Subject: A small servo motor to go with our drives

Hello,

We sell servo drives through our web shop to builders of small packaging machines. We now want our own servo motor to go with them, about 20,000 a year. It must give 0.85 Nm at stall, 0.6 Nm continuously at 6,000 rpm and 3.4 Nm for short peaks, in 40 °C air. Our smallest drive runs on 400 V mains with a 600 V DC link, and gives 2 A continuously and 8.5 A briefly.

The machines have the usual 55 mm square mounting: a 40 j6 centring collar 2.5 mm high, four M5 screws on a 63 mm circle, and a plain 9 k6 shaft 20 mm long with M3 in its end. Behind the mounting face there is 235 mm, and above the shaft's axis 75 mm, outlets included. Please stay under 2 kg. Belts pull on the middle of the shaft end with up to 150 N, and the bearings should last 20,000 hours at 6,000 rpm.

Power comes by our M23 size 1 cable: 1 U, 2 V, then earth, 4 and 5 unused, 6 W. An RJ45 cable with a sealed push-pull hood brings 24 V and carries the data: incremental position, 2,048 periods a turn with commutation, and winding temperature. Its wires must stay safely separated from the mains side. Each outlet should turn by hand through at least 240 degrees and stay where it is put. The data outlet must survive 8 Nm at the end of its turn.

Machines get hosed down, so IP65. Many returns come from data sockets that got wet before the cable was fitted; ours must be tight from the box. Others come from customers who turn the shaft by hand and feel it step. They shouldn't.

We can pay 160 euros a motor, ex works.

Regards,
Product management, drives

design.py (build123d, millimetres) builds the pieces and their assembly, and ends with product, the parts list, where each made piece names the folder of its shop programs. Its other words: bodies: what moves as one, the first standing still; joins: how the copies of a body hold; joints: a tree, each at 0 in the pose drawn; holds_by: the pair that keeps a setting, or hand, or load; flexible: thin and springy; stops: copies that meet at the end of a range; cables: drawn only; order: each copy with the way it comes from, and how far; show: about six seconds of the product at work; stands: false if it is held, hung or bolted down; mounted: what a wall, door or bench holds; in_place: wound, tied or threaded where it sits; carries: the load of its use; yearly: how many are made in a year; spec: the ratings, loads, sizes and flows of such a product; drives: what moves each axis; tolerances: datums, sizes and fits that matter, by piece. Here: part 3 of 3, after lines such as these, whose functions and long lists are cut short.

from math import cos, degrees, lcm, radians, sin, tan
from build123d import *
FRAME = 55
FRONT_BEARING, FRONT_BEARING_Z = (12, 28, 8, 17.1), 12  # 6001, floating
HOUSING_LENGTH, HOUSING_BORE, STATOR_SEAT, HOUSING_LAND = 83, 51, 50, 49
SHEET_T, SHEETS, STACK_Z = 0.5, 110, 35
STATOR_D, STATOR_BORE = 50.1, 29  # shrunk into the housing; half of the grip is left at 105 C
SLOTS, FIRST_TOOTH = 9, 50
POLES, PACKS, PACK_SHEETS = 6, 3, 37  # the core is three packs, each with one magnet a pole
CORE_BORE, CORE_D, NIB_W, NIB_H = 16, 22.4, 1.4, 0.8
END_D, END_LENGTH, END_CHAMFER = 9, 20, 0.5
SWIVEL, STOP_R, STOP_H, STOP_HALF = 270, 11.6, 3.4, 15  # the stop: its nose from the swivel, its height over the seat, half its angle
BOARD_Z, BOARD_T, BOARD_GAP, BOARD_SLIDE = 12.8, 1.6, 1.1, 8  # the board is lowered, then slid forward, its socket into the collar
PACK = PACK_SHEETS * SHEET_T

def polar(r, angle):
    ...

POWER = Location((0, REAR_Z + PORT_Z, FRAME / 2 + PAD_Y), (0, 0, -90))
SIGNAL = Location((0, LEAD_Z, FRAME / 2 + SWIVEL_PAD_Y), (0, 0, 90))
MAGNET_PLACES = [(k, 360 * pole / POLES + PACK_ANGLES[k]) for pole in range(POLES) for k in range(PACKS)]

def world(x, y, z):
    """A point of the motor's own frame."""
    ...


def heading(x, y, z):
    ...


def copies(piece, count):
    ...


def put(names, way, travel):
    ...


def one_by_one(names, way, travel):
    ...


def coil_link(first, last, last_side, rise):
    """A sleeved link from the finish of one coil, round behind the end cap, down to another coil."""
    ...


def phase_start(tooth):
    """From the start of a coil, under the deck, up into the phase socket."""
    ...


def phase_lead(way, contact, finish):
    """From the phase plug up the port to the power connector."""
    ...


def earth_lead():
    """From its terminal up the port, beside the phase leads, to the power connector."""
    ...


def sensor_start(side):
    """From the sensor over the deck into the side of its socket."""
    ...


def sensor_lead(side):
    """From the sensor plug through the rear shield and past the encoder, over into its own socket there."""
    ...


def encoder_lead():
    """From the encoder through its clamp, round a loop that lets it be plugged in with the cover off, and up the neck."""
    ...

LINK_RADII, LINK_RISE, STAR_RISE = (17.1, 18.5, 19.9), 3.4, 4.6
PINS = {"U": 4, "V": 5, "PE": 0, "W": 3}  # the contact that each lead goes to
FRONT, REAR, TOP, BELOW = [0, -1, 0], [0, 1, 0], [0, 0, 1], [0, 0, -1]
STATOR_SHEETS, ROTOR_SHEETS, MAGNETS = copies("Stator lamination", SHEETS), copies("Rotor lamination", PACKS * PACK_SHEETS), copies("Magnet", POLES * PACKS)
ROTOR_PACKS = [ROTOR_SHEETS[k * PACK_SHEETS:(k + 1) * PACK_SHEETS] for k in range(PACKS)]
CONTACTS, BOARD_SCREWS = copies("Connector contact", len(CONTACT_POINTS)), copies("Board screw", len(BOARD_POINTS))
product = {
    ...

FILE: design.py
    "joins": [
        # the sheets of each stack are baked together by their bonding varnish
        *[[a, b, "glue"] for stack in (STATOR_SHEETS, *ROTOR_PACKS) for a, b in zip(stack, stack[1:])],
        *[[sheet, "Housing-1", "press"] for sheet in STATOR_SHEETS],
        *[[sheet, "Shaft-1", "press"] for sheet in ROTOR_SHEETS],
        # impregnating resin
        ["End cap-1", STATOR_SHEETS[0], "glue"], ["End cap-2", STATOR_SHEETS[-1], "glue"],
        *[[coil, "End cap-2", "glue"] for coil in copies("Coil", SLOTS)],
        *[[liner, coil, "glue"] for liner, coil in zip(copies("Slot liner", SLOTS), copies("Coil", SLOTS))],
        *[[wedge, liner, "glue"] for wedge, liner in zip(copies("Slot wedge", SLOTS), copies("Slot liner", SLOTS))],
        *[[piece, "Terminal ring-1", "glue"] for piece in ("End cap-2", "Temperature sensor-1", "Phase socket-1", "Sensor socket-1")],
        *[[magnet, "Bandage-1", "glue"] for magnet in MAGNETS],
        *[[ring, plate, "press"] for ring, plate in zip(copies("Bandage ring", 2), copies("Rotor end plate", 2))],
        *[[ring, "Bandage-1", "glue"] for ring in copies("Bandage ring", 2)],
        *[[piece, "Shaft-1", "press"] for piece in (*copies("Rotor end plate", 2), "Seal sleeve-1", "Front bearing inner ring-1", "Rear bearing inner ring-1")],
        ["Lip seal-1", "Front shield-1", "press"],
        ["Bore circlip-1", "Rear shield-1", "snap"], ["Shaft circlip-1", "Shaft-1", "snap"], ["Swivel ring-1", "Module case-1", "snap"],
        ["Dowel-1", "Housing-1", "press"], ["Dowel-2", "Housing-1", "press"], ["Dowel-3", "Rear shield-1", "press"],
        ["Signal socket-1", "Interface board-1", "solder"], ["Board header-1", "Interface board-1", "solder"],
        ["Cable clamp-1", "Encoder board-1", "glue"], ["Encoder plug-1", "Encoder board-1", "press"], ["Lead plug-1", "Board header-1", "press"],
        ["Sensor lead plug-1", "Encoder board-1", "press"], ["Phase plug-1", "Lead guard-1", "snap"], ["Sensor plug-1", "Lead guard-1", "snap"],
        *[[piece, "Rear shield-1", "glue"] for piece in ("Lead guard-1", "Port sleeve-1", "Wire sleeve-1")],
        ["Socket cap-1", "Module case-1", "press"], ["Rating label-1", "Housing-1", "glue"],
    ],
    "joints": [
        {"name": "shaft", "type": "hinge", "on": "frame", "moves": "rotor", "at": world(0, 0, FRONT_BEARING_Z), "axis": FRONT},
        {"name": "power swivel", "type": "hinge", "on": "frame", "moves": "power outlet", "at": list(POWER.position), "axis": TOP,
         "range": [-SWIVEL / 2, SWIVEL / 2], "holds_by": ["Connector base-1", "Connector elbow-1"]},
        {"name": "signal swivel", "type": "hinge", "on": "frame", "moves": "signal outlet", "at": list(SIGNAL.position), "axis": TOP,
         "range": [-SWIVEL / 2, SWIVEL / 2], "holds_by": ["Friction ring-1", "Encoder cover-1"]},
    ],
    "stops": [{"joint": joint, "at": side * SWIVEL / 2, "between": pair} for side in (-1, 1)
              for joint, pair in (("power swivel", ["Connector elbow-1", "Connector base-1"]), ("signal swivel", ["Module case-1", "Encoder cover-1"]))],
    # 0.46 Nm/A: 0.6 Nm at 6000 rpm, 0.85 Nm at stall with 1.8 A, 3.4 Nm with 7.5 A
    "drives": [{"joint": "shaft", "by": ["Coil-1", "Magnet-2"], "rated": 0.6, "peak": 3.4, "speed": 36000, "brake": False}],
    # Rails. Power: U, V, W from the inverter outside (600 V link, 1.8 A, 7.5 A peak) by the M23 connector and the phase plug to coils 2, 3 and 1, three coils in series
    # a phase, star point on coil 8; PE to the earth screw; the two brake contacts are free. Signal: 24 V, 0.08 A from the inverter by the RJ45 socket to the interface
    # board, which makes 5 V, 0.15 A for the encoder and 3.3 V, 0.15 A for itself. The encoder lead is a ready-made harness of 14 cores; two of them carry the
    # temperature sensor, which reaches the encoder by the sensor plug and a lead of its own. The cable's screen goes to the module's case, and not to 0 V.
    # There is no brake, fan or stop button: the inverter takes the torque off.
    "cables": [
        phase_lead(1, PINS["U"], "black plastic"), phase_lead(2, PINS["V"], "blue plastic"), phase_lead(0, PINS["W"], "red plastic"), earth_lead(),
        *[phase_start(tooth) for tooth in range(3)], *[coil_link(tooth, tooth + 3, -1, LINK_RISE) for tooth in range(SLOTS - 3)],
        coil_link(6, 7, 1, STAR_RISE), coil_link(8, 7, 1, STAR_RISE),
        sensor_start(-1), sensor_start(1), sensor_lead(-1), sensor_lead(1), encoder_lead(),
    ],

    # The stator is impregnated and the rotor balanced before they go in. The housing is heated to take the stator, which a fixture clocks to its dowel;
    # the bandage rings are warmed to 150 C
    "order": [
        {"group": "stator", "steps": [
            {"put": STATOR_SHEETS[:1]}, *one_by_one(STATOR_SHEETS[1:], REAR, 2),
            put("End cap-1", FRONT, 6), put(copies("Slot liner", SLOTS), REAR, 62), put("End cap-2", REAR, 6),
            {"put": copies("Coil", SLOTS), "in_place": "wound"}, put(copies("Slot wedge", SLOTS), REAR, 70),
            put("Terminal ring-1", REAR, 8), put("Temperature sensor-1", REAR, 8), put(["Phase socket-1", "Sensor socket-1"], REAR, 4)]},
        *[{"group": f"pack {k + 1}", "steps": [{"put": pack[:1]}, *one_by_one(pack[1:], REAR, 2)]} for k, pack in enumerate(ROTOR_PACKS)],
        # the press holds each pack by its nibs, turned on by the stagger
        {"group": "rotor", "steps": [
            {"put": ["Shaft-1"]}, put("Rotor end plate-1", REAR, 120), *[put(f"@pack {k + 1}", REAR, 112 - k * PACK) for k in range(PACKS)], put("Rotor end plate-2", REAR, 58),
            *[put(magnet, heading(*polar(1, angle), 0), 6) for magnet, (_, angle) in zip(MAGNETS, MAGNET_PLACES)],
            {"put": ["Bandage-1"], "in_place": "wound"}, put("Bandage ring-1", FRONT, 60), put("Bandage ring-2", REAR, 56),
            put(["Front bearing inner ring-1", "Front bearing outer ring-1"], FRONT, 42), put("Seal sleeve-1", FRONT, 34)]},
        {"group": "guard", "steps": [{"put": ["Lead guard-1"]}, put(["Phase plug-1", "Sensor plug-1"], FRONT, 6)]},
        # the shield is wired while it lies open on the bench: the leads of connector and sensor are clipped into their plugs before the guard shuts them in
        {"group": "rear end", "steps": [
            {"put": ["Rear shield-1"]}, put("Dowel-3", REAR, 8), put(["Rear bearing inner ring-1", "Rear bearing outer ring-1"], FRONT, 32), put("Bore circlip-1", FRONT, 24),
            put("Port sleeve-1", TOP, 8), put("Wire sleeve-1", REAR, 12),
            put("Connector O-ring-1", TOP, 4), put(["Connector base-1", "Connector elbow-1", "Connector insert-1", *CONTACTS], TOP, 10), put(copies("Connector screw", 4), TOP, 46),
            put("Earth terminal-1", FRONT, 22), put("Earth washer-1", FRONT, 22), put("Earth screw-1", FRONT, 28),
            put("@guard", FRONT, 24), put("Housing O-ring-2", FRONT, 6), put("Cover O-ring-1", REAR, 6),
            put("@rotor", FRONT, 46), put("Shaft circlip-1", REAR, 16)]},
        {"group": "front end", "steps": [
            {"put": ["Front shield-1"]}, put("Housing O-ring-1", REAR, 6), put("Wave spring-1", REAR, 26), put("Shim-1", REAR, 24)]},
        {"group": "encoder", "steps": [
            {"put": ["Encoder body-1", "Encoder hub-1", "Encoder board-1"]}, put("Torque arm-1", FRONT, 6), put(["Arm screw-1", "Arm screw-2"], FRONT, 8)]},
        # the encoder lead is plugged onto the loose board; its other plug drops down the neck ahead of the board, and meets the encoder as the cover is offered up
        {"group": "board", "steps": [{"put": ["Interface board-1"]}, put("Board header-1", BELOW, 4), put("Signal socket-1", TOP, 6), put("Lead plug-1", BELOW, 6)]},
        {"group": "module", "steps": [
            {"put": ["Module case-1"]}, put("Friction ring-1", BELOW, 12), put("Swivel O-ring-1", BELOW, 8),
            {"put": ["@board"], "path": [[0, -BOARD_SLIDE, 0], [0, 0, 28]]}, put(BOARD_SCREWS, TOP, 26),
            put("Lid gasket-1", TOP, 4), put("Module lid-1", TOP, 6), put(copies("Lid screw", 4), TOP, 10), put("Socket cap-1", REAR, 8)]},
        {"group": "cover", "steps": [
            {"put": ["Encoder cover-1"]}, put("@module", TOP, 12), {"put": ["Swivel ring-1"], "path": [[0, 0, -12], [0, -42, 0]]}]},
        {"put": ["Housing-1"]}, put("@stator", REAR, 80), put("Dowel-1", FRONT, 8), put("Dowel-2", REAR, 8), put("Rating label-1", TOP, 3),
        put("@rear end", REAR, 136), put("@front end", FRONT, 52), put(copies("Tie screw", 4), REAR, 125), put(["Lip seal-1", "Garter spring-1"], FRONT, 30),
        put("@encoder", REAR, 12), put("Encoder screw-1", REAR, 28), put(["Arm screw-3", "Arm screw-4"], REAR, 30),
        put("Sensor lead plug-1", REAR, 6), put("Encoder plug-1", TOP, 6), put("Cable clamp-1", REAR, 4),
        put("@cover", REAR, 36), put(copies("Cover screw", 4), REAR, 45),
    ],
    # core and stator carry the torque by their grip alone, also when the housing is hot
    "tolerances": {
        "Rotor lamination": {"features": [{"at": [CORE_BORE / 2, 0, SHEET_T / 2], "size": [-0.045, 0.007]}]},
        "Stator lamination": {"features": [{"at": [0, STATOR_D / 2, SHEET_T / 2], "size": [-0.03, 0.047]}]},
        "Housing": {"features": [{"at": [0, STATOR_SEAT / 2, HOUSING_LENGTH / 2], "size": [0, 0.018]}]},
    },
    "show": [{"move": {"shaft": 720}, "seconds": 2}, {"move": {"shaft": 0}, "seconds": 1.5},
             {"move": {"power swivel": 90, "signal swivel": 90}, "seconds": 1}, {"move": {"power swivel": 0, "signal swivel": 0, "shaft": 720}, "seconds": 1.5}],
    "carries": [{"on": ["Shaft-1"], "newtons": 150}],
    "stands": False,
    "mounted": ["Front shield-1"],
    "spec": {"grams": 1803, "ip": 65, "volts": 600, "watts": 380, "size": [FRAME, None, None],
             "mates": [["Front shield-1", "PCD 63"], ["Shaft-1", "M3"]],
             "loads": [{"joint": "shaft", "newton_metres": 3.4}, {"joint": "signal swivel", "newton_metres": 8},
                       {"on": "Shaft-1", "newtons": 150, "way": BELOW, "at": world(0, 0, -END_LENGTH / 2)}]},
}
